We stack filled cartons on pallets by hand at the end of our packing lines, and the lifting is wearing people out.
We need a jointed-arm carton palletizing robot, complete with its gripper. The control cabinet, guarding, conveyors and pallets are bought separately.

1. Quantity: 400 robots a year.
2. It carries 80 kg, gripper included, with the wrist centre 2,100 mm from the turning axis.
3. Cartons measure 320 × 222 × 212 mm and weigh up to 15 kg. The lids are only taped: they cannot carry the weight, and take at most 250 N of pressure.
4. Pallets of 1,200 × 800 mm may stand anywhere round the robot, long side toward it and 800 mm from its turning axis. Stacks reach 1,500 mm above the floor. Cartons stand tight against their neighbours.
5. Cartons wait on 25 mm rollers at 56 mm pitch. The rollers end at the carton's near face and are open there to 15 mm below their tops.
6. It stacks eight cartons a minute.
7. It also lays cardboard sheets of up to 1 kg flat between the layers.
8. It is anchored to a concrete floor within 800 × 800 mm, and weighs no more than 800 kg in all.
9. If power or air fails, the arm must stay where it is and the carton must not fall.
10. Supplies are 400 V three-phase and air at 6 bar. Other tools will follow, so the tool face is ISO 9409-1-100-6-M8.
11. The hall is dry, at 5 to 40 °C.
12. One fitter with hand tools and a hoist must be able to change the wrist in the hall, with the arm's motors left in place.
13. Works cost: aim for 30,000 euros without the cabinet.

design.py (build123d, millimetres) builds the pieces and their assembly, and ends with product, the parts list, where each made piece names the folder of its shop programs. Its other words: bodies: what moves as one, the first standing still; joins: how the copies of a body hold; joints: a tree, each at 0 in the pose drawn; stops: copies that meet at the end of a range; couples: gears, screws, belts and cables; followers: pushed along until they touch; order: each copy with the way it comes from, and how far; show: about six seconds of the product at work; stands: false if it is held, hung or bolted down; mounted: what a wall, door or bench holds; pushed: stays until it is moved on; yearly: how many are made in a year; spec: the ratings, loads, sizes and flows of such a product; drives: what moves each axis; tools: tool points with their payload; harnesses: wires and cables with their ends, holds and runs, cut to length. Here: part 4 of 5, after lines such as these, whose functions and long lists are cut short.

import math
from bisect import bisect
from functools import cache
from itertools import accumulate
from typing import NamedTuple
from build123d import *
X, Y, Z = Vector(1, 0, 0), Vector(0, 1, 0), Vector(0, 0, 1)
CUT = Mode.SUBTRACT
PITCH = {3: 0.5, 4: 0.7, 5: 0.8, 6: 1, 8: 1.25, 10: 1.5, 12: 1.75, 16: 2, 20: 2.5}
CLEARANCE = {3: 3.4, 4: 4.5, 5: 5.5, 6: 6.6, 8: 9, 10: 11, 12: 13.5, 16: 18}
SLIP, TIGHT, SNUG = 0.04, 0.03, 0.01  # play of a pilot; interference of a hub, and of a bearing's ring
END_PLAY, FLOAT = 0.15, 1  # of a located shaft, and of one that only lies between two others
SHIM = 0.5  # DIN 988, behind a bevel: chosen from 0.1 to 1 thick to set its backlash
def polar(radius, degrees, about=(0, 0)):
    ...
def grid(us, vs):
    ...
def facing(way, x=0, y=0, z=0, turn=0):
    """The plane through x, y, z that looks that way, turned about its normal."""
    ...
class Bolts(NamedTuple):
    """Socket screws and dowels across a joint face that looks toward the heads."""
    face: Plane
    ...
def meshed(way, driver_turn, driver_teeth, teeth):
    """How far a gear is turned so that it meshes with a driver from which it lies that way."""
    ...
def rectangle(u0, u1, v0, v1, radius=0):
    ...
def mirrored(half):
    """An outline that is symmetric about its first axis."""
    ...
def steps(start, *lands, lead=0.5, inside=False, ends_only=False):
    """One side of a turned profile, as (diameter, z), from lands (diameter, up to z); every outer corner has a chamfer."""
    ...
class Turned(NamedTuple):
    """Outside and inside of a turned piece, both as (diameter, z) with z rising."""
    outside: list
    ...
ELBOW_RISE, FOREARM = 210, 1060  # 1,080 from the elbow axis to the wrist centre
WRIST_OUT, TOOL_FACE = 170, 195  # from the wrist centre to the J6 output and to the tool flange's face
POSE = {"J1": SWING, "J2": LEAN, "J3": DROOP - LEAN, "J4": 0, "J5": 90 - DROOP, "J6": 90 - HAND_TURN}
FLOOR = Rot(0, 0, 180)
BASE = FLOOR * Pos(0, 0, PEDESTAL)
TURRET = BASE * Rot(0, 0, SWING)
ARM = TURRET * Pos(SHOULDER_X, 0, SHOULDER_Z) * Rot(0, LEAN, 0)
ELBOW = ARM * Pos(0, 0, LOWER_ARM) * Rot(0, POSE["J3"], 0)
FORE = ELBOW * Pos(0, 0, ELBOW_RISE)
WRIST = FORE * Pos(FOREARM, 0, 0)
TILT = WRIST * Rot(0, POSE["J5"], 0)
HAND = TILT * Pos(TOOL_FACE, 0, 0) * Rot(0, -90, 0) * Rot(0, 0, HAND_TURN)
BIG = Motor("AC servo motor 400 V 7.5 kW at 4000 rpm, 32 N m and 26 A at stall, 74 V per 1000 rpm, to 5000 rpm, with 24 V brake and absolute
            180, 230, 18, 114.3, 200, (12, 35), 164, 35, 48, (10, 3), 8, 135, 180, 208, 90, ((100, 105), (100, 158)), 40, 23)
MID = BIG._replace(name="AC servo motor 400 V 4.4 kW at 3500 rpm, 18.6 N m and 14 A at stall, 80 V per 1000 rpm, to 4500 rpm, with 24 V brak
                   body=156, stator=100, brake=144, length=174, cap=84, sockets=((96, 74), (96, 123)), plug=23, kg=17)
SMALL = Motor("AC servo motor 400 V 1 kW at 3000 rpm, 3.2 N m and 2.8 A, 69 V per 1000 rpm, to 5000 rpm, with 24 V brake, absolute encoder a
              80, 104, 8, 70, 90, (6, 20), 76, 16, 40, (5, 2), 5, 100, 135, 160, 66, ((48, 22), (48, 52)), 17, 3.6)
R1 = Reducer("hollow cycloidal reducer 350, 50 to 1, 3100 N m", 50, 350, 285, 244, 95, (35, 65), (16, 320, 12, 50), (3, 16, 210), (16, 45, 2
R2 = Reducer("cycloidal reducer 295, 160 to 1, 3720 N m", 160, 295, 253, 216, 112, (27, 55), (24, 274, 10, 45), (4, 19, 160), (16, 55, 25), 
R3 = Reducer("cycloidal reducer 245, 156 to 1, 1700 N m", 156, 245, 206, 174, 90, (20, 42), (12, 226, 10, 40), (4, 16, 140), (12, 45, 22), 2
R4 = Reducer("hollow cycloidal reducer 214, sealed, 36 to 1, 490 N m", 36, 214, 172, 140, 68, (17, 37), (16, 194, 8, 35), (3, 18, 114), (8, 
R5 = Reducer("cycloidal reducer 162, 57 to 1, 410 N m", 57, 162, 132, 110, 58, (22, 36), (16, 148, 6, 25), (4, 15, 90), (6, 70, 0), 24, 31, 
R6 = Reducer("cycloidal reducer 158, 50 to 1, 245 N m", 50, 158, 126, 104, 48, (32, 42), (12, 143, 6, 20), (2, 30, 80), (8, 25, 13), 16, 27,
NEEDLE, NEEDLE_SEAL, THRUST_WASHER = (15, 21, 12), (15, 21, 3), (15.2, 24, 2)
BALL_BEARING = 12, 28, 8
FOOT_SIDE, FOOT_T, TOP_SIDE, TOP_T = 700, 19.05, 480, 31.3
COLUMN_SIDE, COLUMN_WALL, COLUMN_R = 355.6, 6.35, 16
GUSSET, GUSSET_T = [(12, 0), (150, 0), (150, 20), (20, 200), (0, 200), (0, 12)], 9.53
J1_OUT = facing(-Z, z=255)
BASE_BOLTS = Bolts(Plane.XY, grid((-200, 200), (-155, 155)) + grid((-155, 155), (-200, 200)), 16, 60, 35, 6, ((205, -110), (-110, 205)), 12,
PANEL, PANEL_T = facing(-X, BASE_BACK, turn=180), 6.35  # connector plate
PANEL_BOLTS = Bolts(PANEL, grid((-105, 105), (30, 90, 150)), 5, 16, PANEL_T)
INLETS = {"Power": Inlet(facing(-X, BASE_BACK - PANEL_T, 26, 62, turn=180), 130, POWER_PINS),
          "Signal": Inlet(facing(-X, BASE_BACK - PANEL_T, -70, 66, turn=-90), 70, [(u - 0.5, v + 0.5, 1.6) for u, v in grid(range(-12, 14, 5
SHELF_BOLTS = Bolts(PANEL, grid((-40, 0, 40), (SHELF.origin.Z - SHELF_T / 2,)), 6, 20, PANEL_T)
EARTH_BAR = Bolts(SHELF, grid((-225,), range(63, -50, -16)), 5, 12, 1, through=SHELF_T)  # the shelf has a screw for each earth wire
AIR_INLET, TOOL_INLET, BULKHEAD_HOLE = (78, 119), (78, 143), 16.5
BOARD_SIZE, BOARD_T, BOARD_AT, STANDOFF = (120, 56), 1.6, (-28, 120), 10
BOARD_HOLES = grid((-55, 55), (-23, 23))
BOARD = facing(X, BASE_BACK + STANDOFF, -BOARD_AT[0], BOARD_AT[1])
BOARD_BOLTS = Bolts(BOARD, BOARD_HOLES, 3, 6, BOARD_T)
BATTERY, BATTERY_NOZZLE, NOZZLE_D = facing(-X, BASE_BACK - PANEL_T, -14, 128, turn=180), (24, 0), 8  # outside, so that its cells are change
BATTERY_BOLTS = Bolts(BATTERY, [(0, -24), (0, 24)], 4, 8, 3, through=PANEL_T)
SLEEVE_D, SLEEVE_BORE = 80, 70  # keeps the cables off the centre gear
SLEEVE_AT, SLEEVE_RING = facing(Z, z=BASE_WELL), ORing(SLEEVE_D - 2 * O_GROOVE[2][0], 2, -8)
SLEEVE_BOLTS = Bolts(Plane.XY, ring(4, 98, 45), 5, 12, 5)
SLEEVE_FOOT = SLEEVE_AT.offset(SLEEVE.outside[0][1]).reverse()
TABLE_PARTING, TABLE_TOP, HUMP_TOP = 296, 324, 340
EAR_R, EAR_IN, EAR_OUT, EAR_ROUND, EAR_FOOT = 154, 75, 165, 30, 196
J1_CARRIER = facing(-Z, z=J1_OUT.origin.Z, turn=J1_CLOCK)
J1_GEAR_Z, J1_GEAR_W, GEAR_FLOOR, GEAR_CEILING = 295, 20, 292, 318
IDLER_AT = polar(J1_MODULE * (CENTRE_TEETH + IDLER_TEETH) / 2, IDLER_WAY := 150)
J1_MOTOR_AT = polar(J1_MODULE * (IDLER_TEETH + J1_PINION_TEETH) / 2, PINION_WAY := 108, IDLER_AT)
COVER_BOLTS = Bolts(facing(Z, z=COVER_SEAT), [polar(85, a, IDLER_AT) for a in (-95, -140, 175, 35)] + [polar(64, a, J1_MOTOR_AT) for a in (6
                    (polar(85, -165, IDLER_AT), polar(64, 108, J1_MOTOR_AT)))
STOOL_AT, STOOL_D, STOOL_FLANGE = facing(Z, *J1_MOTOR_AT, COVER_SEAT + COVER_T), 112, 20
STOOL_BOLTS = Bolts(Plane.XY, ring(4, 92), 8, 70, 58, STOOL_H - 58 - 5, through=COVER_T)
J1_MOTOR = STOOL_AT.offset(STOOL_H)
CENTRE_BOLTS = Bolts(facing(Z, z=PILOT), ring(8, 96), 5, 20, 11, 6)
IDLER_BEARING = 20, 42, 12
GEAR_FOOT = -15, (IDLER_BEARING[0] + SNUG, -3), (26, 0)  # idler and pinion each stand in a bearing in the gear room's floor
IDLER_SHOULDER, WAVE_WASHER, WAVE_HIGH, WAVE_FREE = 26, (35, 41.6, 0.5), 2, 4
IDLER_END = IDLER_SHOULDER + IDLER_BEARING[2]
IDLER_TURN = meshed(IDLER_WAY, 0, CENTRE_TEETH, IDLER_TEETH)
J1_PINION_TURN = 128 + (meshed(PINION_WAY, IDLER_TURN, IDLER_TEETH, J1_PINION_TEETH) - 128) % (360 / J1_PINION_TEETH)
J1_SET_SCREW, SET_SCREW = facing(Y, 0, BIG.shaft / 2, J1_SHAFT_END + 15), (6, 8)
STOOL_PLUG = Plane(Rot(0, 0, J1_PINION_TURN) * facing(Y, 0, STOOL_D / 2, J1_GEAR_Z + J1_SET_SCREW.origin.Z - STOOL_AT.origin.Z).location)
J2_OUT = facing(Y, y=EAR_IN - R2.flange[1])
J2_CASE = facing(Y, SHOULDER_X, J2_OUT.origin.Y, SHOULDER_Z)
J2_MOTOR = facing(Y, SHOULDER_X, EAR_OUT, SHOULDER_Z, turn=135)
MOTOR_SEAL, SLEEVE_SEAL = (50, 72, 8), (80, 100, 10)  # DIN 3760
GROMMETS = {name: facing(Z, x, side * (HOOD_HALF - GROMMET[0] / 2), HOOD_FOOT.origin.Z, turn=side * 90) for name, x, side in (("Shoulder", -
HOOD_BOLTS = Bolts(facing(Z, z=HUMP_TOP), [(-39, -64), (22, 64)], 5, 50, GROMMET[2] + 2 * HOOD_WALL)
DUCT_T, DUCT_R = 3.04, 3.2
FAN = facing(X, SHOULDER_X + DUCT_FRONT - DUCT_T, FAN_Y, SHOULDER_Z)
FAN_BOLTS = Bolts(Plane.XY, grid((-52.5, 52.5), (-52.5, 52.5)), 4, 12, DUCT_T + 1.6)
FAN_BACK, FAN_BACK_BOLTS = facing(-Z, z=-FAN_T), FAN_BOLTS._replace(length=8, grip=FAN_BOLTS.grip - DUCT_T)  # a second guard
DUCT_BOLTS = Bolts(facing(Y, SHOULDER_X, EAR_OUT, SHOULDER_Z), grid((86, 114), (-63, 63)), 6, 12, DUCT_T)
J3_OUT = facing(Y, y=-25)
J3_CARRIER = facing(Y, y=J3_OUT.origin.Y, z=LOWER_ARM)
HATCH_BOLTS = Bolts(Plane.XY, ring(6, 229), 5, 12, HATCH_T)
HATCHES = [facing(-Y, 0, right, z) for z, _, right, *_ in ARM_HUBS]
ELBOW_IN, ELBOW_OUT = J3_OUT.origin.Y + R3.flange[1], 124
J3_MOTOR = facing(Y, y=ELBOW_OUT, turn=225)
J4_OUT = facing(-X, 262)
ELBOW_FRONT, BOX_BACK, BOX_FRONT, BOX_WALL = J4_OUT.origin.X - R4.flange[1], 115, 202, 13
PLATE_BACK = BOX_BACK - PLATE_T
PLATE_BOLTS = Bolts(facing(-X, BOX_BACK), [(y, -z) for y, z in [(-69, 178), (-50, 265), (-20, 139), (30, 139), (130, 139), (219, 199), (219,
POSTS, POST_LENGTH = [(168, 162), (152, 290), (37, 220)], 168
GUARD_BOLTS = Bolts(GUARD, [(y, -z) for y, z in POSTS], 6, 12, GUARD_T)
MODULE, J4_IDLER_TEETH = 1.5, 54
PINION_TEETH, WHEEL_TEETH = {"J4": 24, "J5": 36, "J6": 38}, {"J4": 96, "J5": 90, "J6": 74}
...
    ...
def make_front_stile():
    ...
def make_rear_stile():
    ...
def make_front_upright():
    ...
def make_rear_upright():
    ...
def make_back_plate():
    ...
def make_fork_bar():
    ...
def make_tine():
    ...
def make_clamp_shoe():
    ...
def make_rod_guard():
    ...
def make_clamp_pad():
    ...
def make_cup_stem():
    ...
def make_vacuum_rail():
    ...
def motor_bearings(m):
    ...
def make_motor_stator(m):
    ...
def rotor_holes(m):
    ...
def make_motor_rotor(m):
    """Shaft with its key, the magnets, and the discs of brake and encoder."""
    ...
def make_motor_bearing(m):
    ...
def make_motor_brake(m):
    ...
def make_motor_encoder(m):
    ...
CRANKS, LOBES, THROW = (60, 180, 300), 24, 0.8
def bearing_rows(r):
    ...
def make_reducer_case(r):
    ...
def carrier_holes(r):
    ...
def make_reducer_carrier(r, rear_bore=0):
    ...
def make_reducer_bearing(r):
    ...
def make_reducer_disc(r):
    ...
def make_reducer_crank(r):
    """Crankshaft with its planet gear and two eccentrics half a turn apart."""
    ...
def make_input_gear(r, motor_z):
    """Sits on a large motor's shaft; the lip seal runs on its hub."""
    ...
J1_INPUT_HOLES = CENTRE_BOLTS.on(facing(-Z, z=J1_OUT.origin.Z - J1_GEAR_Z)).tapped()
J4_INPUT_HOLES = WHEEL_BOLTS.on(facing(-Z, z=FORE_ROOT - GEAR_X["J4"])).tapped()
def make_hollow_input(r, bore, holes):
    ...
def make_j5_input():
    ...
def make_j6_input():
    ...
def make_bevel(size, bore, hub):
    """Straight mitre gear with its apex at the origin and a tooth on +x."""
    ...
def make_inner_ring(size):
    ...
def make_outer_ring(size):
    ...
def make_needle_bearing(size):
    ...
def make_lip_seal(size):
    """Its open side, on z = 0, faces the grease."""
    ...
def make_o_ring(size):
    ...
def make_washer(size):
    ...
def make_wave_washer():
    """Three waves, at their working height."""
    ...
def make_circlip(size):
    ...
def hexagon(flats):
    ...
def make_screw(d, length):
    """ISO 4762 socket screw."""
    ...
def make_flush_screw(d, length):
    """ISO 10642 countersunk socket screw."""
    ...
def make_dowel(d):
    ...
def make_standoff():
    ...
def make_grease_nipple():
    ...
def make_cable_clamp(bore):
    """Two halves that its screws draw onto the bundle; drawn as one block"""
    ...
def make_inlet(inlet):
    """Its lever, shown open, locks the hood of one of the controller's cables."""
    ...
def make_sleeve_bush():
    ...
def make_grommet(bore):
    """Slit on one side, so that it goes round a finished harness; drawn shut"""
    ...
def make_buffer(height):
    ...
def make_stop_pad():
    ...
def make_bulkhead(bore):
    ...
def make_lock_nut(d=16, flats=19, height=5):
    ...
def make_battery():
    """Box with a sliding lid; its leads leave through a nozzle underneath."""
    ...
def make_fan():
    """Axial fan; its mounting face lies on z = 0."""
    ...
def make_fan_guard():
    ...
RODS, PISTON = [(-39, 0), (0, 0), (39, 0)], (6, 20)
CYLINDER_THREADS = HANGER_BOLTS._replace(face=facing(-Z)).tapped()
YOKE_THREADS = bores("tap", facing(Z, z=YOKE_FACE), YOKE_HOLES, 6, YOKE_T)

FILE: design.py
def make_cylinder_body():
    width, height, length = CYLINDER
    with BuildPart() as body:
        slab(rectangle(-width / 2, width / 2, -height / 2, height / 2, 2), Plane.XY, length)
        slab(rectangle(-3, 3, -4, 4), facing(Z, z=32), length, CUT, grid((-13, 13), (-height / 2, height / 2)))  # switch grooves
        slab(rectangle(-5, 5, -3, 3), Plane.XY, length, CUT, grid((-width / 2, width / 2), (-15, 15)))
        slab(32, facing(Z, z=PISTON[0]), PISTON[1] - PISTON[0] + STROKE, CUT)
        slab(16, facing(Z, z=PISTON[0]), length, CUT, RODS)
        slab(CLEARANCE[6], facing(-Y, y=height / 2), height, CUT, CYLINDER_HOLES)
        slab(PORT[0], facing(X, width / 2), PORT[1], at=[(0, z) for z in PORTS])
        turn(rectangle(10, 14, -2, 0), spare := facing(Y, 0, height / 2, PORTS[0]), CUT)  # a spare port, plugged
        slab(hexagon(5), spare, -3, CUT)
        drill(CYLINDER_THREADS)
    return body.part


def make_cylinder_rod():
    width, height, _ = CYLINDER
    with BuildPart() as rod:
        slab(rectangle(1 - width / 2, width / 2 - 1, 2 - height / 2, height / 2 - 2, 3), facing(Z, z=YOKE_FACE), -YOKE_T)
        slab(16 - 0.06, facing(Z, z=PISTON[0] + 1), YOKE_FACE - YOKE_T - PISTON[0], at=RODS)
        slab(32 - 0.1, facing(Z, z=PISTON[0]), PISTON[1] - PISTON[0])
        drill(YOKE_THREADS)
    return rod.part


def make_fork_cylinder_body():
    width, height, length = FORK_BODY
    with BuildPart() as body:
        slab(rectangle(-width / 2, width / 2, -height / 2, height / 2, 2), Plane.XY, length)
        slab(rectangle(-3, 3, -2, 2), Plane.XY, length, CUT, grid((-width / 2, width / 2), (0,)))  # switch grooves
        slab(FORK_BORE, facing(Z, z=FORK_PISTON[0]), FORK_PISTON[1] - FORK_PISTON[0] + FORK_STROKE + 2 * FORK_SPARE, CUT)
        slab(FORK_ROD, facing(Z, z=FORK_PISTON[0]), length, CUT)
        for along, high in FORK_PORTS:
            slab(PORT[0], facing(-Y, 0, -height / 2, along), high)
        drill(FORK_BOLTS.clear())
    return body.part


def make_fork_cylinder_rod():
    with BuildPart() as rod:
        turn(Turned(steps(FORK_PISTON[0] + FORK_SPARE, (FORK_BORE - 0.1, FORK_PISTON[1] + FORK_SPARE), (FORK_ROD - 0.06, ROD_END))).profile)
        drill(ROD_BOLT.tapped())
    return rod.part


def make_absorber_body():
    """Its stop collar's face lies on z = 0."""
    with BuildPart() as body:
        turn(Turned(steps(-ABSORBER_LENGTH, (ABSORBER_D, 0))).profile)
        slab(ABSORBER_ROD, Plane.XY, -3 * ABSORBER_STROKE, CUT)
    return body.part


def make_absorber_rod():
    """Pushed right in."""
    with BuildPart() as rod:
        slab(ABSORBER_ROD - SLIP, Plane.XY, -3 * ABSORBER_STROKE)
    return rod.part


def guide_section(play=0):
    """Height and half width of the rail; the balls bear under and over its head."""
    half, waist = GUIDE_SIDE / 2 + play, 5.5 + play
    return mirrored([(GUIDE_SIDE + play, waist), (13, half), (11, half), (9, waist), (6, waist), (4, half), (0, half)])


def make_guide_rail():
    with BuildPart() as rail:
        slab(guide_section(), facing(X, GUIDE_X[0], turn=90), GUIDE_X[1] - GUIDE_X[0])
        drill(GUIDE_BOLTS.clear())
    return rail.part


def make_guide_carriage():
    length, width, height = CARRIAGE
    middle = facing(X, CARRIAGE_X, turn=90)
    with BuildPart() as carriage:
        slab(rectangle(CARRIAGE_GAP, height, -width / 2, width / 2), middle.offset(-CARRIAGE_BLOCK / 2), CARRIAGE_BLOCK)
        slab(rectangle(CARRIAGE_GAP, height - 4, 0.5 - width / 2, width / 2 - 0.5, 2), middle.offset(-length / 2), length)
        slab(guide_section(SLIP / 2), middle.offset(-length / 2), length, CUT)
        drill(CARRIAGE_BOLTS.tapped())
    return carriage.part


def make_valve_block():
    length, width, height = VALVES
    with BuildPart() as block:
        slab(rectangle(-length / 2, length / 2, -width / 2, width / 2, 2), Plane.XY, height)
        slab(rectangle(-STATION[0] / 2, STATION[0] / 2, -STATION[1] / 2, STATION[1] / 2, 1), facing(Z, z=height), STATION[2], at=grid(STATIONS.values(), (0,)))
        for x, z in VALVE_PORTS.values():
            turn(rectangle(4, PORT[0], 0, PORT[1]), facing(Y, x, width / 2, z))
        slab(13, facing(Y, STATIONS["regulator"], STATION[1] / 2, height + STATION[2] / 2), 12)  # its knob
        slab(10, facing(Y, STATIONS["ejector"], STATION[1] / 2, height + STATION[2] / 2), 12)  # silencer
        slab(13, facing(-X, -length / 2, VALVE_AIR, height / 2), PORT[1])
        turn(rectangle(8, 15, 0, 9), facing(X, -length / 2, VALVE_PLUG, height / 2), CUT)
        slab(8, facing(X, -length / 2, 0, height / 2), 7, CUT, [(y, 0) for y in VALVE_INPUTS])
        drill(VALVE_BOLTS.clear())
    return block.part


def make_suction_cup():
    with BuildPart() as cup:
        turn([(4, -7), (8, -7), (8, 0), (16, 0), (16, 10), (36, 16), (24, 22), (42, 31), (39, 31), (19, 22), (29, 16), (4, 12)])
    return cup.part


def make_push_in_fitting():
    with BuildPart() as fitting:
        slab(hexagon(12), Plane.XY, 6)
        turn([(0, -6), (8, -6), (8, 0), (11, 6), (11, 14), (0, 14)])
        slab(4, facing(Z, z=-6), 20, CUT)
    return fitting.part


def make_set_screw(d=8, length=8):
    with BuildPart() as screw:
        slab(d, Plane.XY, -length)
        slab(hexagon(d / 2), Plane.XY, -3, CUT)
    return screw.part


def make_carton():
    with BuildPart() as carton:
        Box(*CARTON, align=(Align.MAX, Align.CENTER, Align.MIN))
        fillet(carton.edges(), 3)
    return carton.part


# ---------------------------------------------------------------- where the standard parts go

FRAMES = {"base": BASE, "turret": TURRET, "lower arm": ARM, "elbow": ELBOW, "forearm": FORE, "tilt": TILT, "hand": HAND}
IDLER_PLACE = facing(Z, *IDLER_AT, J1_GEAR_Z, IDLER_TURN)
J1_PINION_PLACE = facing(Z, *J1_MOTOR_AT, J1_GEAR_Z, J1_PINION_TURN)
J4_IDLER_TURN = meshed(MOTOR_WAYS["J4"], 0, WHEEL_TEETH["J4"], J4_IDLER_TEETH)
J4_IDLER_PLACE = ELBOW * facing(X, *J4_IDLER_BOSS.offset(IDLER_FOOT + IDLER_W).origin, J4_IDLER_TURN).location
DRIVEN = {"J4": (J4_IDLER_TURN, J4_IDLER_TEETH), "J5": (0, WHEEL_TEETH["J5"]), "J6": (0, WHEEL_TEETH["J6"])}
PINION_PLACES = {j: facing(X, GEAR_X[j], *MOTOR_AT[j], meshed(MOTOR_WAYS[j], *gear, PINION_TEETH[j])) for j, gear in DRIVEN.items()}
J5_WHEEL = facing(-Y, turn=180 / BIG_BEVEL[1])
CROSS_TURN = 180 / SMALL_BEVEL[1] - POSE["J5"]  # on the tilting body, as the two that follow
SIDE_IDLER_TURN = meshed(0, CROSS_TURN, SIDE_TEETH, SIDE_IDLER_TEETH)
IDLE_TURN = meshed(0, SIDE_IDLER_TURN, SIDE_IDLER_TEETH, SIDE_TEETH)
CROSS_SHAFTS = [TILT * facing(Y, x, turn=turn).location for x, turn in ((0, CROSS_TURN), (IDLE_X, IDLE_TURN))]
SIDE_IDLER_PLACE = TILT * facing(Y, IDLE_X / 2, SIDE_GEAR_Y, turn=SIDE_IDLER_TURN).location
LAST_BEVEL = facing(X, IDLE_X, turn=180 / SMALL_BEVEL[1] - IDLE_TURN)
J6_BEVELS = [*CROSS_SHAFTS, TILT * LAST_BEVEL.location]
IDLER_PINS = [ELBOW * J4_IDLER_BOSS.location, TILT * SIDE_IDLER_BOSS.location]
MOTORS = {"J1": TURRET * J1_MOTOR.location * Rot(0, 0, 180), "J2": TURRET * J2_MOTOR.location, "J3": ELBOW * J3_MOTOR.location, **{j: ELBOW * face.location for j, face in WRIST_MOTORS.items()}}
ROTORS = {**MOTORS, "J1": TURRET * J1_PINION_PLACE.offset(J1_MOTOR.origin.Z - J1_GEAR_Z).location,
          **{j: ELBOW * face.offset(PLATE_BACK - face.origin.X).reverse().location for j, face in PINION_PLACES.items()}}
SIZES = {"Large": (BIG, ["J1", "J2"]), "Elbow": (MID, ["J3"]), "Wrist": (SMALL, ["J4", "J5", "J6"])}
# each reducer, with the link and place of its case and of its carrier
UNITS = {"J1": (R1, "base", BASE * J1_OUT.location, "turret", TURRET * J1_CARRIER.location), "J2": (R2, "turret", TURRET * J2_CASE.location, "lower arm", ARM * J2_OUT.location),
         "J3": (R3, "elbow", ELBOW * J3_OUT.location, "lower arm", ARM * J3_CARRIER.location), "J4": (R4, "elbow", FORE * J4_OUT.location, "forearm", FORE * J4_OUT.location),
         "J5": (R5, "tilt", TILT * J5_OUT.location, "forearm", WRIST * J5_CARRIER.location), "J6": (R6, "tilt", TILT * J6_OUT.location, "hand", HAND * J6_CARRIER.location)}
CASES, CARRIERS = ({j: unit[k] for j, unit in UNITS.items()} for k in (2, 4))


def rows(j):
    return [CASES[j] * Pos(0, 0, z) for z in bearing_rows(UNITS[j][0])]


def discs(j):
    return [CARRIERS[j] * Pos(side * THROW, 0, z + 0.1) for z, side in zip(UNITS[j][0].levels[1:], (1, -1))]


def cranks(j):
    return [CARRIERS[j] * Pos(*polar(UNITS[j][0].cranks, a)) for a in CRANKS]


def rotor_bearings(size):
    return [MOTORS[j] * Pos(0, 0, z) for j in SIZES[size][1] for z in motor_bearings(SIZES[size][0])]


def end_screw(m, length, grip):
    return Bolts(facing(-Z, z=-m.reach), [(0, 0)], m.end_screw, length, grip)


# Each bolted joint: the body that it moves with, its frame, its screws. All screws are class 12.9, coated with zinc flake, and go in with thread locker.
FASTENINGS = {
    "base": ("base", BASE, BASE_BOLTS), "strap": ("base", BASE, STRAP_BOLTS), "connector plate": ("base", BASE, PANEL_BOLTS), "shelf": ("base", BASE, SHELF_BOLTS),
    **{f"{name} inlet": ("base", BASE, inlet.bolts.on(inlet.face)) for name, inlet in INLETS.items()},
    "board": ("base", BASE, BOARD_BOLTS), "battery": ("base", BASE, BATTERY_BOLTS), "earth": ("base", BASE, EARTH_BOLT), "earth bar": ("base", BASE, EARTH_BAR),
    "sleeve": ("base", BASE, SLEEVE_BOLTS.on(SLEEVE_AT)),
    **{f"{j} case": (link, place, r.case_bolts) for j, (r, link, place, _, _) in UNITS.items()},
    **{f"{j} output": (link, place, r.output_bolts) for j, (r, _, _, link, place) in UNITS.items()},
    **{f"{j} motor": ("turret" if m is BIG else "elbow", MOTORS[j], m.bolts) for m, axes in SIZES.values() for j in axes},
    **{f"{j} end": (f"{j} rotor", ROTORS[j], end_screw(BIG, 35, 20)) for j in ("J2", "J3")},
    **{f"{j} end": (f"{j} rotor", ROTORS[j], end_screw(SMALL, length, head - SHAFT_END)) for j, (length, head) in END_SCREWS.items()},
    "centre gear": ("J1 input", TURRET, CENTRE_BOLTS.on(facing(Z, z=J1_GEAR_Z))), "gear cover": ("turret", TURRET, COVER_BOLTS), "stool": ("turret", TURRET, STOOL_BOLTS.on(STOOL_AT)),
    "fan": ("turret", TURRET, FAN_BOLTS.on(FAN)), "fan back": ("turret", TURRET, FAN_BACK_BOLTS.on(FAN_BACK).on(FAN)), "duct": ("turret", TURRET, DUCT_BOLTS), "hood": ("turret", TURRET, HOOD_BOLTS),
    "J2 hatch": ("lower arm", ARM, HATCH_BOLTS.on(HATCHES[0])), "J3 hatch": ("lower arm", ARM, HATCH_BOLTS.on(HATCHES[1])), "arm earth": ("lower arm", ARM, ARM_EARTH_BOLT),

    "motor plate": ("elbow", ELBOW, PLATE_BOLTS), "guard": ("elbow", ELBOW, GUARD_BOLTS), "J4 wheel": ("J4 input", FORE, WHEEL_BOLTS.on(facing(X, GEAR_X["J4"]))),
    "adapter": ("forearm", FORE, ADAPTER_BOLTS.on(ADAPTER_AT)), "neck": ("forearm", FORE, NECK_BOLTS.on(facing(X, WRIST_FLANGE))),
    "drum cap": ("tilt", TILT, DRUM_BOLTS.on(DRUM_CAP_AT)), "side plate": ("tilt", TILT, SIDE_BOLTS), "side cover": ("tilt", TILT, SIDE_COVER_BOLTS),
    "J4 idler": ("elbow", IDLER_PINS[0], PIN_BOLT), "Side idler": ("tilt", IDLER_PINS[1], PIN_BOLT),
    "side gear 1": ("cross shaft", CROSS_SHAFTS[0], SIDE_GEAR_BOLT), "side gear 2": ("idle shaft", CROSS_SHAFTS[1], SIDE_GEAR_BOLT),
    "hand": ("hand", HAND, HAND_BOLTS), "head": ("hand", HAND, HEAD_BOLTS), "deck": ("hand", HAND, DECK_BOLTS), "hanger": ("hand", HAND, HANGER_BOLTS), "valves": ("hand", HAND, VALVE_BOLTS.on(VALVES_AT)),
    "end plate": ("hand", HAND, END_BOLTS), "back plate": ("hand", HAND, BACK_BOLTS), "fork cylinder": ("hand", HAND, FORK_BOLTS.on(FORK_CYLINDER)),
    **{f"{name} {k}": (link, HAND, bolts.on(guide)) for name, link, bolts in (("rail", "hand", GUIDE_BOLTS), ("carriage", "fork", CARRIAGE_BOLTS)) for k, guide in enumerate(GUIDES, 1)},
    **{f"holder {k}": ("hand", HAND, HOLDER_BOLTS.on(face)) for k, face in enumerate(HOLDERS, 1)}, **{f"striker {k}": ("fork", HAND, STRIKER_BOLTS.on(face)) for k, face in enumerate(FORK_STRIKERS, 1)},
    "rod": ("fork", HAND, ROD_BOLT.on(FORK_CYLINDER)), "lug": ("fork", HAND, LUG_BOLTS), "slide": ("fork", HAND, SLIDE_BOLTS),
    "front upright": ("fork", HAND, UPRIGHT_BOLTS[-1]), "rear upright": ("fork", HAND, UPRIGHT_BOLTS[1]), "bar": ("fork", HAND, BAR_BOLTS), "tines": ("fork", HAND, TINE_BOLTS), "shoe": ("clamp", HAND, SHOE_BOLTS),
    **{f"{kind} clamp-{k}": (link, FRAMES[link], CLAMP_BOLTS.on(face)) for kind in CLAMPS for k, (link, face) in enumerate(CLAMPS[kind], 1)}}
FASTENERS, SCREWS, DOWELS = {}, {}, {}  # places by piece; names of the copies by joint
for joint, (_, frame, bolts) in FASTENINGS.items():
    kind = "Flush screw" if bolts.flush else "Screw"
    for names, piece, places in ((SCREWS, f"{kind} M{bolts.d}x{bolts.length}", bolts.seats()), (DOWELS, f"Dowel {bolts.pin}x{2 * bolts.pin}", bolts.pins())):
        names[joint] = []
        for place in places:
            FASTENERS.setdefault(piece, []).append(frame * place)
            names[joint].append(f"{piece}-{len(FASTENERS[piece])}")


def each(places, piece):
    return [place * piece for place in places]


def screws(d, length):
    return each(FASTENERS[f"Screw M{d}x{length}"], make_screw(d, length))


def flush_screws(d, length):
    return each(FASTENERS[f"Flush screw M{d}x{length}"], make_flush_screw(d, length))


def dowels(d):
    return each(FASTENERS[f"Dowel {d}x{2 * d}"], make_dowel(d))


def on_links(faces):
    return [FRAMES[link] * face.location for link, face in faces]


def along_forearm(x, way=X):
    return FORE * facing(way, x).location


def point(frame, *xyz):
    return [round(v, 3) for v in (frame * Pos(*xyz)).position]


def heading(frame, way):
    return [round(v, 7) for v in (frame * Pos(way)).position - frame.position]


IDLER_BEARINGS = [TURRET * gear.offset(z).location for gear, z in ((IDLER_PLACE, GEAR_FOOT[0]), (IDLER_PLACE, IDLER_SHOULDER), (J1_PINION_PLACE, GEAR_FOOT[0]))]
ROOT_BEARINGS = [along_forearm(FORE_ROOT), along_forearm(NECK_BEARING_X)]
CROSS_BEARINGS = [shaft * Pos(0, 0, CROSS_Y[0]) for shaft in CROSS_SHAFTS]
END_BEARINGS = [*[shaft * Pos(0, 0, CROSS_Y[1]) for shaft in CROSS_SHAFTS], along_forearm(BOX_BACK - BALL_BEARING[2])]
SUPPORT_BEARING = WRIST * facing(Y, y=SPIGOT_END - TILT_BEARING[2]).location
QUILL_SEALS = [along_forearm(FORE_ROOT + ROOT_BEARING[2] + SEAL_DEPTH - QUILL_SEAL[2]), along_forearm(FORE_END + ADAPTER_END - SEAL_DEPTH + QUILL_SEAL[2], -X)]
SPINDLE_SEALS = [along_forearm(QUILL_MOUTHS[0] - NEEDLE_SEAL[2]), along_forearm(QUILL_MOUTHS[1] + NEEDLE_SEAL[2], -X)]
THRUST_WASHERS = [*[along_forearm(x) for x in (SPINDLE_COLLAR, QUILL_TIP, SPINDLE_CLIP_X)], *[pin * Pos(0, 0, z) for pin in IDLER_PINS for z in (0, PIN_HEAD - THRUST_WASHER[2])]]
SET_SCREWS = [gear * tip_at.offset(SET_SCREW[1]).location for gear, tip_at in ((TURRET * J1_PINION_PLACE.location, J1_SET_SCREW), (along_forearm(GEAR_X["J5"]), J5_SET_SCREW))]
DRAIN_PLUGS = [*[("lower arm", drain) for drain in DRAINS], ("base", J1_DRAIN), ("forearm", facing(X, FOREARM + NOSE_X + J5_DRAIN.origin.Z)), *[("tilt", plug) for plug in J6_PLUGS + SIDE_PLUGS],
               ("elbow", GEAR_ROOM_DRAIN), ("turret", Plane(STOOL_AT.location * STOOL_PLUG.location)), ("forearm", Plane(Pos(FOREARM, 0, 0) * J5_VENT.location)), ("tilt", SIDE_VENT)]


# ---------------------------------------------------------------- the robot

if __name__ == "__main__":
    assembly = Compound(children=[
        FLOOR * make_foot_plate(),  # Foot plate-1
        FLOOR * Pos(0, 0, FOOT_T) * make_column(),  # Column-1
        *each([Rot(0, 0, a) * facing(-Y, COLUMN_SIDE / 2, GUSSET_T / 2, FOOT_T).location for a in (0, 90, 180, 270)], make_gusset()),  # Gusset
        BASE * make_top_plate(),  # Top plate-1
        BASE * make_base(),  # Base-1
        BASE * make_connector_plate(),  # Connector plate-1
        BASE * make_clamp_shelf(),  # Clamp shelf-1
        BASE * INLETS["Power"].face.location * make_inlet(INLETS["Power"]),  # Power inlet-1
        BASE * INLETS["Signal"].face.location * make_inlet(INLETS["Signal"]),  # Signal inlet-1
        BASE * PANEL.location * Pos(*AIR_INLET, PANEL_T) * make_bulkhead(6),  # Air inlet-1
        BASE * PANEL.location * Pos(*TOOL_INLET, PANEL_T) * make_bulkhead(2),  # Tool socket-1
        *each([BASE * PANEL.location * Pos(*p) for p in (AIR_INLET, TOOL_INLET)], make_lock_nut()),  # Lock nut
        *each([BASE * BOARD.location * Pos(*p, -STANDOFF) for p in BOARD_HOLES], make_standoff()),  # Standoff
        BASE * BOARD.location * make_encoder_board(),  # Encoder board-1
        BASE * BATTERY.location * make_battery(),  # Battery-1
        BASE * SLEEVE_AT.location * make_cable_sleeve(),  # Cable sleeve-1
        BASE * SLEEVE_AT.offset(SLEEVE_RING.z).location * make_o_ring(SLEEVE_RING),  # Sleeve O-ring-1
        BASE * SLEEVE_FOOT.location * make_sleeve_bush(),  # Sleeve bush-1
        BASE * DOG_LEANS[-1] * Pos(0, 0, END_PLAY) * make_stop_dog(),  # Stop dog-1
        BASE * DOG.location * make_stop_pin(),  # Stop pin-1
        BASE * make_stop_strap(),  # Stop strap-1
        *each([BASE * lean * Pos(DOG_PAD_AT, side * (DOG_WALL - DOG_PAD[1] / 2)) for side, lean in DOG_LEANS.items()], make_stop_pad()),  # Stop pad
        *each(on_links(BUFFER_SEATS[:3]), make_buffer(BUFFER_H[0])),  # Buffer
        *each(on_links(BUFFER_SEATS[3:]), make_buffer(BUFFER_H[1])),  # Tall buffer
        CASES["J1"] * make_reducer_case(R1),  # J1 reducer case-1
        CASES["J1"] * Pos(0, 0, R1.o_ring.z) * make_o_ring(R1.o_ring),  # J1 O-ring-1
        CARRIERS["J1"] * make_reducer_carrier(R1),  # J1 reducer carrier-1
        *each(rows("J1"), make_reducer_bearing(R1)),  # J1 main bearing
        *each(discs("J1"), make_reducer_disc(R1)),  # J1 cycloid disc
        *each(cranks("J1"), make_reducer_crank(R1)),  # J1 crankshaft
        CASES["J2"] * make_reducer_case(R2),  # J2 reducer case-1
        CASES["J2"] * Pos(0, 0, R2.o_ring.z) * make_o_ring(R2.o_ring),  # J2 O-ring-1
        CARRIERS["J2"] * make_reducer_carrier(R2, 53),  # J2 reducer carrier-1
        *each(rows("J2"), make_reducer_bearing(R2)),  # J2 main bearing
        *each(discs("J2"), make_reducer_disc(R2)),  # J2 cycloid disc
        *each(cranks("J2"), make_reducer_crank(R2)),  # J2 crankshaft
        CASES["J3"] * make_reducer_case(R3),  # J3 reducer case-1
        CASES["J3"] * Pos(0, 0, R3.o_ring.z) * make_o_ring(R3.o_ring),  # J3 O-ring-1
        CARRIERS["J3"] * make_reducer_carrier(R3, 53),  # J3 reducer carrier-1
        *each(rows("J3"), make_reducer_bearing(R3)),  # J3 main bearing
        *each(discs("J3"), make_reducer_disc(R3)),  # J3 cycloid disc
        *each(cranks("J3"), make_reducer_crank(R3)),  # J3 crankshaft
        CASES["J4"] * make_reducer_case(R4),  # J4 reducer case-1
        CASES["J4"] * Pos(0, 0, R4.o_ring.z) * make_o_ring(R4.o_ring),  # J4 O-ring-1
        CARRIERS["J4"] * make_reducer_carrier(R4),  # J4 reducer carrier-1
        *each(rows("J4"), make_reducer_bearing(R4)),  # J4 main bearing
        *each(discs("J4"), make_reducer_disc(R4)),  # J4 cycloid disc
        *each(cranks("J4"), make_reducer_crank(R4)),  # J4 crankshaft
        CASES["J5"] * make_reducer_case(R5),  # J5 reducer case-1
        CASES["J5"] * Pos(0, 0, R5.o_ring.z) * make_o_ring(R5.o_ring),  # J5 O-ring-1
        CARRIERS["J5"] * make_reducer_carrier(R5),  # J5 reducer carrier-1
        *each(rows("J5"), make_reducer_bearing(R5)),  # J5 main bearing
        *each(discs("J5"), make_reducer_disc(R5)),  # J5 cycloid disc
        *each(cranks("J5"), make_reducer_crank(R5)),  # J5 crankshaft
        CASES["J6"] * make_reducer_case(R6),  # J6 reducer case-1
        CASES["J6"] * Pos(0, 0, R6.o_ring.z) * make_o_ring(R6.o_ring),  # J6 O-ring-1
        CARRIERS["J6"] * make_reducer_carrier(R6),  # J6 reducer carrier-1
        *each(rows("J6"), make_reducer_bearing(R6)),  # J6 main bearing
        *each(discs("J6"), make_reducer_disc(R6)),  # J6 cycloid disc
        *each(cranks("J6"), make_reducer_crank(R6)),  # J6 crankshaft
        TURRET * J1_OUT.location * make_hollow_input(R1, SLEEVE_D + 4, J1_INPUT_HOLES),  # J1 reducer input-1
        CASES["J2"] * Rot(0, 0, 135) * make_input_gear(R2, EAR_OUT - J2_OUT.origin.Y),  # J2 reducer input-1
        CASES["J3"] * Rot(0, 0, 225) * make_input_gear(R3, ELBOW_OUT - J3_OUT.origin.Y),  # J3 reducer input-1
        CASES["J4"] * make_hollow_input(R4, 33, J4_INPUT_HOLES),  # J4 reducer input-1
        WRIST * J5_WHEEL.offset(-J5_OUT.origin.Y).location * make_j5_input(),  # J5 reducer input-1
        TILT * LAST_BEVEL.offset(WRIST_OUT - IDLE_X).reverse().location * make_j6_input(),  # J6 reducer input-1
        *each([MOTORS[j] for j in ("J1", "J2")], make_motor_stator(BIG)),  # Large motor stator
        *each([ROTORS[j] for j in ("J1", "J2")], make_motor_rotor(BIG)),  # Large motor rotor
        *each([MOTORS[j] for j in ("J1", "J2")], make_motor_brake(BIG)),  # Large motor brake
        *each([MOTORS[j] for j in ("J1", "J2")], make_motor_encoder(BIG)),  # Large motor encoder
        *each(rotor_bearings("Large"), make_motor_bearing(BIG)),  # Large motor bearing
        *each([MOTORS[j] for j in ("J3",)], make_motor_stator(MID)),  # Elbow motor stator
        *each([ROTORS[j] for j in ("J3",)], make_motor_rotor(MID)),  # Elbow motor rotor
        *each([MOTORS[j] for j in ("J3",)], make_motor_brake(MID)),  # Elbow motor brake
        *each([MOTORS[j] for j in ("J3",)], make_motor_encoder(MID)),  # Elbow motor encoder
        *each(rotor_bearings("Elbow"), make_motor_bearing(MID)),  # Elbow motor bearing
        *each([MOTORS[j] for j in WRIST_MOTORS], make_motor_stator(SMALL)),  # Wrist motor stator
        *each([ROTORS[j] for j in WRIST_MOTORS], make_motor_rotor(SMALL)),  # Wrist motor rotor
        *each([MOTORS[j] for j in WRIST_MOTORS], make_motor_brake(SMALL)),  # Wrist motor brake
        *each([MOTORS[j] for j in WRIST_MOTORS], make_motor_encoder(SMALL)),  # Wrist motor encoder
        *each(rotor_bearings("Wrist"), make_motor_bearing(SMALL)),  # Wrist motor bearing
        *each([MOTORS[j] * Pos(0, 0, -3) for j in WRIST_MOTORS], make_lip_seal(OIL_SEAL)),  # Wrist motor seal
        *each([MOTORS[j] * Pos(0, 0, PILOT_RING.z) for j in WRIST_MOTORS], make_o_ring(PILOT_RING)),  # Pilot O-ring
        *each([MOTORS[j] * Pos(0, 0, -16) for j in ("J1", "J2", "J3")], make_lip_seal(MOTOR_SEAL)),  # Motor seal
        TURRET * make_turret(),  # Turret-1
        TURRET * Pos(0, 0, HUMP_TOP - 12) * make_lip_seal(SLEEVE_SEAL),  # Sleeve seal-1
        TURRET * Pos(0, 0, J1_GEAR_Z) * make_centre_gear(),  # Centre gear-1
        TURRET * IDLER_PLACE.location * make_idler_gear(),  # Idler gear-1
        *each(IDLER_BEARINGS, make_inner_ring(IDLER_BEARING)),  # Idler bearing inner
        *each(IDLER_BEARINGS, make_outer_ring(IDLER_BEARING)),  # Idler bearing outer
        TURRET * IDLER_PLACE.offset(IDLER_END).location * make_wave_washer(),  # Wave washer-1
        TURRET * IDLER_PLACE.offset(IDLER_END + WAVE_HIGH).location * make_washer((*WAVE_WASHER[:2], SHIM)),  # Idler shim-1
        TURRET * J1_PINION_PLACE.location * make_j1_pinion(),  # J1 pinion-1
        TURRET * make_gear_cover(),  # Gear cover-1
        TURRET * STOOL_AT.location * make_motor_stool(),  # Motor stool-1
        TURRET * make_cable_funnel(),  # Cable funnel-1
        TURRET * make_cable_hood(),  # Cable hood-1
        *each([TURRET * GROMMETS[kind].location for kind in ("Shoulder", "Arm")], make_grommet(CLAMP_BORES["Arm"])),  # Motor grommet
        TURRET * GROMMETS["Tool"].location * make_grommet(CLAMP_BORES["Tool"]),  # Tool grommet-1
        TURRET * make_fan_duct(),  # Fan duct-1
        TURRET * FAN.location * make_fan(),  # Fan-1
        *each([TURRET * FAN.location * face.location for face in (facing(Z, z=DUCT_T), FAN_BACK)], make_fan_guard()),  # Fan guard
        ARM * make_lower_arm(),  # Lower arm-1
        *each([ARM * hatch.location for hatch in HATCHES], make_hatch_cover()),  # Hatch cover
        CARRIERS["J2"] * Pos(0, 0, -R2.screw[2]) * make_j2_pressure_ring(),  # J2 pressure ring-1
        CARRIERS["J3"] * Pos(0, 0, -R3.screw[2]) * make_j3_pressure_ring(),  # J3 pressure ring-1
        ELBOW * make_elbow_housing(),  # Elbow housing-1
        ELBOW * make_motor_plate(),  # Motor plate-1
        *each([ELBOW * facing(-X, PLATE_BACK, *p).location for p in POSTS], make_guard_post()),  # Guard post
        ELBOW * make_motor_guard(),  # Motor guard-1
        ELBOW * PINION_PLACES["J4"].location * make_j4_pinion(),  # J4 pinion-1
        ELBOW * PINION_PLACES["J5"].location * make_j5_pinion(),  # J5 pinion-1
        ELBOW * PINION_PLACES["J6"].location * make_j6_pinion(),  # J6 pinion-1
        J4_IDLER_PLACE * make_j4_idler(),  # J4 idler-1
        *each(IDLER_PINS, make_idler_pin()),  # Idler pin
        along_forearm(GEAR_X["J4"]) * make_j4_wheel(),  # J4 wheel-1
        along_forearm(GEAR_X["J5"]) * make_j5_wheel(),  # J5 wheel-1
        along_forearm(GEAR_X["J6"]) * make_j6_wheel(),  # J6 wheel-1
        FORE * make_forearm(),  # Forearm-1
        FORE * ADAPTER_AT.location * make_wrist_adapter(),  # Wrist adapter-1
        along_forearm(0) * make_rear_quill(),  # Rear quill-1
        along_forearm(0) * make_shaft_tube(),  # Shaft tube-1
        *each(map(along_forearm, coupling_mouths(J5_SHOULDERS), (X, -X)), make_j5_coupling()),  # J5 coupling
        along_forearm(0) * make_front_quill(),  # Front quill-1
        along_forearm(0) * make_rear_spindle(),  # Rear spindle-1
        along_forearm(0) * make_centre_shaft(),  # Centre shaft-1
        *each(map(along_forearm, coupling_mouths(J6_SHOULDERS), (X, -X)), make_j6_coupling()),  # J6 coupling
        along_forearm(0) * make_front_spindle(),  # Front spindle-1
        *each([*map(along_forearm, NEEDLES_X), J4_IDLER_PLACE, SIDE_IDLER_PLACE, ELBOW * J4_PINION_BOSS.reverse().location], make_needle_bearing(NEEDLE)),  # Needle bearing
        along_forearm(NECK_NEEDLE_X) * make_needle_bearing(NECK_NEEDLE),  # Neck bearing-1
        *each(THRUST_WASHERS, make_washer(THRUST_WASHER)),  # Thrust washer
        *each(ROOT_BEARINGS, make_inner_ring(ROOT_BEARING)),  # Root bearing inner
        *each(ROOT_BEARINGS, make_outer_ring(ROOT_BEARING)),  # Root bearing outer
        *each([along_forearm(FORE_ROOT, -X), along_forearm(NECK_BEARING_X + ROOT_BEARING[2])], make_circlip(QUILL_CLIP)),  # Circlip
        along_forearm(SPINDLE_CLIP_X, -X) * make_circlip(SPINDLE_CLIP),  # Spindle circlip-1
        *each(QUILL_SEALS, make_lip_seal(QUILL_SEAL)),  # Quill seal
        *each(SPINDLE_SEALS, make_lip_seal(NEEDLE_SEAL)),  # Spindle seal
        WRIST * make_wrist_housing(),  # Wrist housing-1
        WRIST * facing(Y).location * make_seal_sleeve(),  # Seal sleeve-1
        WRIST * facing(X, NOSE_X).location * make_nose_cap(),  # Nose cap-1
        WRIST * facing(-X).location * make_bevel(BIG_BEVEL, PINION_BORE, 35),  # J5 bevel pinion-1
        along_forearm(BEVEL_SEAT) * make_washer((28.1, 35, SHIM)),  # Pinion shim-1
        WRIST * J5_WHEEL.location * make_bevel(BIG_BEVEL, BEVEL_WHEEL_BORE, 35),  # J5 bevel wheel-1
        WRIST * J5_WHEEL.offset(BIG_BEVEL[3]).location * make_washer((20.1, 28, SHIM)),  # Wheel shim-1

        *each([*J6_BEVELS, WRIST * facing(-X).location], make_bevel(SMALL_BEVEL, SMALL_BORE, 23)),  # J6 bevel
        *each([bevel * Pos(0, 0, SMALL_BEVEL[3]) for bevel in J6_BEVELS], make_washer((12.1, 18, SHIM))),  # Bevel shim
        *each(CROSS_SHAFTS, make_cross_shaft()),  # Cross shaft
        *each(CROSS_BEARINGS, make_inner_ring(CROSS_BEARING)),  # Cross bearing inner
        *each(CROSS_BEARINGS, make_outer_ring(CROSS_BEARING)),  # Cross bearing outer
        *each(END_BEARINGS, make_inner_ring(BALL_BEARING)),  # End bearing inner
        *each(END_BEARINGS, make_outer_ring(BALL_BEARING)),  # End bearing outer
        *each([shaft * Pos(0, 0, SIDE_GEAR_Y) for shaft in CROSS_SHAFTS], make_side_gear()),  # Side gear
        *each([shaft * Pos(0, 0, SIDE_GEAR_Y + IDLER_W) for shaft in CROSS_SHAFTS], make_washer(END_WASHER)),  # End washer
        SIDE_IDLER_PLACE * make_side_idler(),  # Side idler-1
        TILT * facing(-Y, y=SIDE_IN + TILT_SEAL[2]).location * make_lip_seal((TILT_TRACK, *TILT_SEAL[1:])),  # Tilt seal-1
        SUPPORT_BEARING * make_inner_ring(TILT_BEARING),  # Support bearing inner-1
        SUPPORT_BEARING * make_outer_ring(TILT_BEARING),  # Support bearing outer-1
        TILT * make_tilting_body(),  # Tilting body-1
        TILT * DRUM_CAP_AT.location * make_drum_cap(),  # Drum cap-1
        TILT * make_side_plate(),  # Side plate-1
        TILT * make_side_cover(),  # Side cover-1
        HAND * make_tool_flange(),  # Tool flange-1
        HAND * make_gripper_adapter(),  # Gripper adapter-1
        HAND * make_head_plate(),  # Head plate-1
        HAND * make_lower_plate(),  # Lower plate-1
        *each([HAND * Pos(0, 0, CHEEK_Z) * Rot(way, 0, 0) * Pos(0, 0, -CHEEK_Z) for way in (0, 180)], make_cheek()),  # Cheek
        HAND * make_end_plate(),  # End plate-1
        *each([HAND * guide.location for guide in GUIDES], make_guide_rail()),  # Guide rail
        *each([HAND * guide.location for guide in GUIDES], make_guide_carriage()),  # Guide carriage
        HAND * FORK_CYLINDER.location * make_fork_cylinder_body(),  # Fork cylinder body-1
        HAND * FORK_CYLINDER.location * make_fork_cylinder_rod(),  # Fork cylinder rod-1
        HAND * make_rod_lug(),  # Rod lug-1
        HAND * make_fork_slide(),  # Fork slide-1
        *each([HAND * face.location for face in FORK_STRIKERS], make_fork_striker()),  # Fork striker
        *each([HAND * face.location for face in HOLDERS], make_absorber_holder()),  # Absorber holder
        *each([HAND * face.location for face in ABSORBERS], make_absorber_body()),  # Absorber body
        *each([HAND * face.offset(out).location for face, out in zip(ABSORBERS, (0, ABSORBER_STROKE))], make_absorber_rod()),  # Absorber rod
        *each([HAND * face.location * HOLDER_FACE.reverse().location for face in HOLDERS], make_lock_nut(ABSORBER_D, *ABSORBER_NUT)),  # Absorber nut
        HAND * make_front_stile(),  # Front stile-1
        HAND * make_rear_stile(),  # Rear stile-1
        HAND * CLAMP_CYLINDER.location * make_cylinder_body(),  # Cylinder body-1
        HAND * CLAMP_CYLINDER.offset(CLAMP_OUT).location * make_cylinder_rod(),  # Cylinder rod-1
        HAND * VALVES_AT.location * make_valve_block(),  # Valve block-1
        HAND * make_front_upright(),  # Front upright-1
        HAND * make_rear_upright(),  # Rear upright-1
        HAND * make_back_plate(),  # Back plate-1
        HAND * make_fork_bar(),  # Fork bar-1
        *each([HAND * Pos(0, y, 0) for y in TINES], make_tine()),  # Tine
        HAND * make_rod_guard(),  # Rod guard-1
        HAND * make_clamp_shoe(),  # Clamp shoe-1
        *each([HAND * Pos(0, y, CARTON_TOP) for y in (-PAD_Y, PAD_Y)], make_clamp_pad()),  # Clamp pad
        HAND * make_vacuum_rail(),  # Vacuum rail-1
        HAND * RAIL_PORT.location * make_push_in_fitting(),  # Vacuum fitting-1
        *each([HAND * end.location for end in RAIL_ENDS], make_set_screw()),  # Rail plug
        *each([HAND * stem.location for stem in STEMS], make_cup_stem()),  # Cup stem
        *each([HAND * stem.offset(STEM_LENGTH).location for stem in STEMS], make_suction_cup()),  # Suction cup
        HAND * Pos(HEAD_RIGHT, 0, BAR_Z) * make_carton(),  # Carton-1
        *each(on_links(CLAMPS["Shelf"]), make_cable_clamp(CLAMP_BORES["Shelf"])),  # Shelf clamp
        *each(on_links(CLAMPS["Arm"]), make_cable_clamp(CLAMP_BORES["Arm"])),  # Arm clamp
        *each(on_links(CLAMPS["Elbow"]), make_cable_clamp(CLAMP_BORES["Elbow"])),  # Elbow clamp
        *each(on_links(CLAMPS["Supply"]), make_cable_clamp(CLAMP_BORES["Supply"])),  # Supply clamp
        *each(on_links(CLAMPS["Tool"]), make_cable_clamp(CLAMP_BORES["Tool"])),  # Tool clamp
        *each(on_links(CLAMPS["Hose"]), make_cable_clamp(CLAMP_BORES["Hose"])),  # Hose clamp
        *each(on_links(NIPPLES), make_grease_nipple()),  # Grease nipple
        *each(on_links(DRAIN_PLUGS), make_set_screw()),  # Drain plug
        *each(SET_SCREWS, make_set_screw(*SET_SCREW)),  # Set screw
        *dowels(6),  # Dowel 6x12
        *dowels(8),  # Dowel 8x16
        *dowels(12),  # Dowel 12x24
        *screws(3, 6),  # Screw M3x6
        *screws(4, 8),  # Screw M4x8
        *screws(4, 10),  # Screw M4x10
        *screws(4, 12),  # Screw M4x12
        *screws(4, 16),  # Screw M4x16
        *screws(4, 20),  # Screw M4x20
        *screws(5, 8),  # Screw M5x8
        *screws(5, 10),  # Screw M5x10
        *screws(5, 12),  # Screw M5x12
        *screws(5, 16),  # Screw M5x16
        *screws(5, 20),  # Screw M5x20
        *screws(5, 30),  # Screw M5x30
        *screws(5, 45),  # Screw M5x45
        *screws(5, 50),  # Screw M5x50
        *screws(6, 12),  # Screw M6x12
        *screws(6, 16),  # Screw M6x16
        *screws(6, 20),  # Screw M6x20
        *screws(6, 25),  # Screw M6x25
        *screws(6, 30),  # Screw M6x30
        *screws(6, 45),  # Screw M6x45
        *screws(6, 70),  # Screw M6x70
        *screws(8, 20),  # Screw M8x20
        *screws(8, 25),  # Screw M8x25
        *screws(8, 35),  # Screw M8x35
        *screws(8, 70),  # Screw M8x70
        *screws(8, 90),  # Screw M8x90
        *screws(10, 40),  # Screw M10x40
        *screws(10, 45),  # Screw M10x45
        *screws(12, 35),  # Screw M12x35
        *screws(12, 45),  # Screw M12x45
        *screws(12, 50),  # Screw M12x50
        *screws(16, 45),  # Screw M16x45
        *screws(16, 55),  # Screw M16x55
        *screws(16, 60),  # Screw M16x60
        *flush_screws(6, 25),  # Flush screw M6x25
        *flush_screws(6, 35),  # Flush screw M6x35
        *flush_screws(10, 60),  # Flush screw M10x60
    ])


# ---------------------------------------------------------------- pieces, bodies, joints and order of assembly

WHITE, GREY, BLACK = "#e9edf4 paint", "#a4a6b0 paint", "#17181b paint"
ALUMINIUM, CAST_ALUMINIUM, SHEET_ALUMINIUM = "aluminium 6061-T6", "aluminium A356", "aluminium 5052-H32"  # the foundry solution-treats and ages the castings to T6
STEEL, GEAR_STEEL, SHAFT_STEEL, STRUCTURAL_STEEL = "mild steel S235", "case-hardening steel 16MnCr5", "alloy steel 42CrMo4", "structural steel S355"
MADE = [(STEEL, GREY, ["Foot plate", "Column", "Gusset", "Top plate"]), ("cast iron", "#c9cbd2 paint", ["Base"]), ("ductile iron", WHITE, ["Turret"]),
        (STEEL, "zinc steel", ["Connector plate", "Clamp shelf"]), ("FR4", "green plastic", ["Encoder board"]), ("steel C45", "steel", ["Cable sleeve"]),
        (GEAR_STEEL, "steel", ["Centre gear", "Idler gear", "J1 pinion", "J4 pinion", "J5 pinion", "J6 pinion", "J4 idler", "J4 wheel", "Side gear", "Side idler", "Idler pin",
                               "Rear quill", "Front quill", "Rear spindle", "Front spindle"]), (STRUCTURAL_STEEL, BLACK, ["Fan duct", "Motor guard"]),
        ("wear steel 450 HB", "blackened steel", ["J2 pressure ring", "J3 pressure ring"]), (STRUCTURAL_STEEL, "zinc steel", ["Stop dog", "Stop strap"]),
        (CAST_ALUMINIUM, WHITE, ["Lower arm", "Elbow housing", "Forearm", "Wrist housing", "Tilting body", "Side cover"]), (SHEET_ALUMINIUM, WHITE, ["Hatch cover"]),
        (ALUMINIUM, WHITE, ["Gear cover", "Motor stool", "Cable hood", "Motor plate", "Wrist adapter", "Drum cap", "Side plate", "Gripper adapter"]),
        ("free-cutting steel 11SMnPb30", "blackened steel", ["Guard post"]), (SHAFT_STEEL, "steel", ["Cross shaft", "J5 wheel", "J6 wheel", "Seal sleeve"]),
        (SHAFT_STEEL, "blackened steel", ["Shaft tube", "Centre shaft", "J5 coupling", "J6 coupling", "Stop pin", "Fork striker"]),
        (ALUMINIUM, "aluminium", ["Cable funnel", "Nose cap", "Head plate", "Cheek", "End plate", "Lower plate", "Rod lug", "Fork slide", "Absorber holder", "Front stile", "Rear stile",
                                  "Front upright", "Rear upright", "Back plate", "Cup stem", "Vacuum rail"]),
        (SHAFT_STEEL, "#4a4028 paint", ["Tool flange"]), (ALUMINIUM, BLACK, ["Fork bar"]),
        ("stainless steel 304", "stainless steel", ["Tine"]), (SHEET_ALUMINIUM, "aluminium", ["Rod guard", "Clamp shoe"]), ("rubber NBR", "black rubber", ["Clamp pad"])]


def copies(piece, *numbers):
    return [f"{piece}-{k}" for k in numbers or (1,)]


def first(*pieces):
    return [f"{piece}-1" for piece in pieces]


def thread(male, d, z0, z1, fine=0):
    return {"male": male, "d": d, "pitch": fine or PITCH[d], "from": [0, 0, z0], "to": [0, 0, z1]}


def threads(holes):
    return [{"male": False, "d": h.d, "pitch": PITCH[h.d], "from": list(h.at), "to": list(h.at + h.along * h.depth)} for h in holes if h.kind == "tap"]


def bought(name, material, finish, grams, **more):
    return {"bought": name, "material": material, "finish": finish, "grams": round(grams, 1), **more}


def reducer(j):
    return [f"{j} reducer case-1", *copies(f"{j} main bearing", 1, 2)], [f"{j} reducer carrier-1", *copies(f"{j} cycloid disc", 1, 2), *copies(f"{j} crankshaft", 1, 2, 3)]


def motor(j):
    size, k = next((size, axes.index(j) + 1) for size, (_, axes) in SIZES.items() if j in axes)
    seal = [f"Wrist motor seal-{k}"] * (j in WRIST_MOTORS)
    return [f"{size} motor {part}-{k}" for part in ("stator", "brake", "encoder")] + copies(f"{size} motor bearing", 2 * k - 1, 2 * k) + seal, [f"{size} motor rotor-{k}"]


def bearing(name, k=1):
    return [f"{name} bearing inner-{k}", f"{name} bearing outer-{k}"]


pieces = {name: {"folder": name.lower().replace(" ", "_"), "material": material, "finish": finish} for material, finish, names in MADE for name in names}
for name, planned in {"Guard post": [thread(True, 6, -14, -2.5)], "Motor plate": threads(PLATE_HOLES), "Cup stem": [thread(True, 8, -13.5, -3)], "Vacuum rail": threads(RAIL_HOLES)}.items():
    pieces[name]["threads"] = planned
pieces |= {name: {"bought": name.replace("Flush screw", "ISO10642").replace("Screw", "ISO4762").replace("Dowel", "ISO2338"), "finish": "steel" if "Dowel" in name else "zinc steel"} for name in FASTENERS}
for j, (r, *_) in UNITS.items():
    for part, share in (("reducer case", 0.36), ("reducer carrier", 0.41), ("main bearing", 0.007), ("cycloid disc", 0.073), ("crankshaft", 0.016), ("reducer input", 0.022)):
        pieces[f"{j} {part}"] = bought(r.name, "bearing steel", WHITE if part == "reducer case" else "steel", 1000 * r.kg * share)
    pieces[f"{j} reducer carrier"]["threads"] = threads(carrier_holes(r))
for name, size in {"Sleeve": SLEEVE_RING, "Pilot": PILOT_RING, **{j: r.o_ring for j, (r, *_) in UNITS.items()}}.items():
    pieces[f"{name} O-ring"] = {"bought": f"ORING {size.bore:g}x{size.cord}", "material": "rubber NBR"}
pieces["J5 reducer case"]["threads"] = threads(R5.case_bolts.tapped())
pieces["J1 reducer input"]["threads"], pieces["J4 reducer input"]["threads"] = threads(J1_INPUT_HOLES), threads(J4_INPUT_HOLES)
for size, (m, _) in SIZES.items():
    for part, finish, share in (("stator", BLACK, 0.56), ("rotor", "steel", 0.22), ("bearing", "steel", 0.01), ("brake", BLACK, 0.18), ("encoder", BLACK, 0.02)):
        pieces[f"{size} motor {part}"] = bought(m.name, "steel", finish, 1000 * m.kg * share)
    pieces[f"{size} motor rotor"]["threads"] = threads(rotor_holes(m))
for side, share in (("inner", 0.4), ("outer", 0.6)):  # all but the sealed root bearings run in the grease of their gear room, behind its lip seals
    pieces |= {f"Idler bearing {side}": {"bought": "BEARING 6004"}, f"Cross bearing {side}": {"bought": "BEARING 6203"}, f"End bearing {side}": {"bought": "BEARING 6001"},
               f"Root bearing {side}": bought("deep groove ball bearing 16006, sealed, 30 x 55 x 9, 11 kN", "bearing steel", "steel", 87 * share),
               f"Support bearing {side}": bought("thin section bearing 50 x 65 x 7, radial, 6.1 kN", "bearing steel", "steel", 52 * share)}
ABSORBER = "hydraulic shock absorber M10 x 1 with stop collar and return spring, 7 mm stroke, 5.9 J, 70 strokes a minute"
pieces |= {
    **{name: bought(f"mitre gear, module {size[0]}, {size[1]} teeth, carburised, bore {bore} H6 with flat", "steel", "steel", grams)
       for name, size, bore, grams in (("J5 bevel pinion", BIG_BEVEL, 28, 140), ("J5 bevel wheel", BIG_BEVEL, 20, 175), ("J6 bevel", SMALL_BEVEL, 12, 42))},
    **{name: bought(f"shim ring {size} x {SHIM}", "steel", "steel", grams)
       for name, size, grams in (("Pinion shim", "28 x 35", 1.3), ("Wheel shim", "20 x 28", 1.2), ("Bevel shim", "12 x 18", 0.5), ("Idler shim", "35 x 41.6", 1.6))},
    "Wave washer": bought(f"wave spring washer for bearing 6004, 41.6 x 35 x 0.5, 75 N, free height {WAVE_FREE}", "spring steel", "bright steel", 1.6, flexible=True),
    **{name: bought(f"shaft circlip DIN 471 {c.shaft} x {c.thickness}, groove {c.floor} x {c.thickness + 0.1:g}", "spring steel", "blackened spring steel", grams, flexible=True)
       for name, c, grams in (("Circlip", QUILL_CLIP, 3), ("Spindle circlip", SPINDLE_CLIP, 1))},
    **{f"{kind} clamp": bought(f"split cable clamp block, bore {bore}", "PP", "black plastic", 28) for kind, bore in CLAMP_BORES.items()},
    **{f"{name} grommet": bought(f"split cable entry grommet 30 x 29, bore {CLAMP_BORES[kind]}", "TPE", "black rubber", 9) for name, kind in (("Motor", "Arm"), ("Tool", "Tool"))},
    "Needle bearing": bought("drawn cup needle bearing HK1512, 15 x 21 x 12", "bearing steel", "steel", 11),
    "Neck bearing": bought("drawn cup needle bearing HK3020, 30 x 37 x 20", "bearing steel", "steel", 40),
    "Thrust washer": bought("thrust washer 15 x 24 x 2, oil-filled bronze", "sintered bronze", "bronze", 4),
    "Motor seal": bought("rotary shaft seal 50 x 72 x 8, type A, fkm", "rubber FKM", "black rubber", 34),
    "Sleeve seal": bought("rotary shaft seal 80 x 100 x 10, type A, nbr", "rubber NBR", "black rubber", 55),
    "Quill seal": bought("rotary shaft seal 35 x 52 x 7, type A, nbr", "rubber NBR", "black rubber", 16),
    "Tilt seal": bought("rotary shaft seal 50 x 65 x 8, type A, nbr", "rubber NBR", "black rubber", 20),
    "Spindle seal": bought("lip seal G 15 x 21 x 3, nbr", "rubber NBR", "black rubber", 1),
    "Wrist motor seal": bought(SMALL.name, "rubber FKM", "black rubber", 3),
    "Grease nipple": bought("grease nipple DIN 71412 A, M6", "steel", "zinc steel", 3, threads=[thread(True, 6, 0, -5)]),
    "Power inlet": bought("heavy-duty bulkhead connector size 24B with lever, six crimp modules, 400 V, 12 x 40 A, 16 x 16 A, 17 x 10 A", "aluminium", "grey paint", 330),
    "Signal inlet": bought("heavy-duty bulkhead connector size 6B with lever, EMC housing, 24 crimp contacts", "aluminium", "grey paint", 150),
    "Sleeve bush": bought("push-in insulating conduit bushing for a 70 mm bore", "PA6", "black plastic", 20),
    "Stop pad": bought("polyurethane buffer pad 90 x 38 x 25, 92 Shore A", "TPU", "#e4e0d4 plastic", 103),
    **{name: bought(f"polyurethane stop buffer {BUFFER_D} x {height}, 92 Shore A, M10 stud", "TPU", "#e4e0d4 plastic", 30 + 1.4 * height, threads=[thread(True, BUFFER_STUD[0], 0, -BUFFER_STUD[1])])
       for name, height in zip(("Buffer", "Tall buffer"), BUFFER_H)},
    "Air inlet": bought("bulkhead push-in fitting for 8 mm tube, M16", "brass", "nickel", 28, threads=[thread(True, 16, 0, -12, 1.5)]),
    "Tool socket": bought("M12 panel socket, 8 pins, M16 thread, 30 V 2 A", "brass", "nickel", 24, threads=[thread(True, 16, 0, -12, 1.5)]),
    "Lock nut": bought("bulkhead lock nut M16 x 1.5", "brass", "nickel", 5, threads=[thread(False, 16, 0, -5, 1.5)]),
    "Standoff": bought("hexagon standoff M3 x 10, male and female", "brass", "nickel", 2, threads=[thread(True, 3, 0, -PANEL_T), thread(False, 3, STANDOFF, STANDOFF - 7)]),
    "Battery": bought("encoder battery pack, lithium thionyl chloride 3.6 V 5.2 Ah, in a box with lid, 0.5 A fuse and leads", "ABS", "black plastic", 60),
    "Fan": bought("axial fan 120 x 120 x 38, 24 V 7 W, 185 m3/h, M4 inserts", "PBT-GF30", "black plastic", 260, threads=threads(FAN_HOLES)),
    "Fan guard": bought("wire finger guard for a 120 mm fan", "steel", "chrome", 40),
    "Cylinder body": bought("guided air cylinder 32 x 75, 483 N at 6 bar, with a position sensor", "aluminium", "aluminium", 1250, threads=threads(CYLINDER_THREADS)),
    "Cylinder rod": bought("guided air cylinder 32 x 75, 483 N at 6 bar, with a position sensor", "steel", "stainless steel", 950, threads=threads(YOKE_THREADS)),
    "Fork cylinder body": bought("compact air cylinder 25 x 165, 295 N at 6 bar, with an end switch", "aluminium", "aluminium", 800),
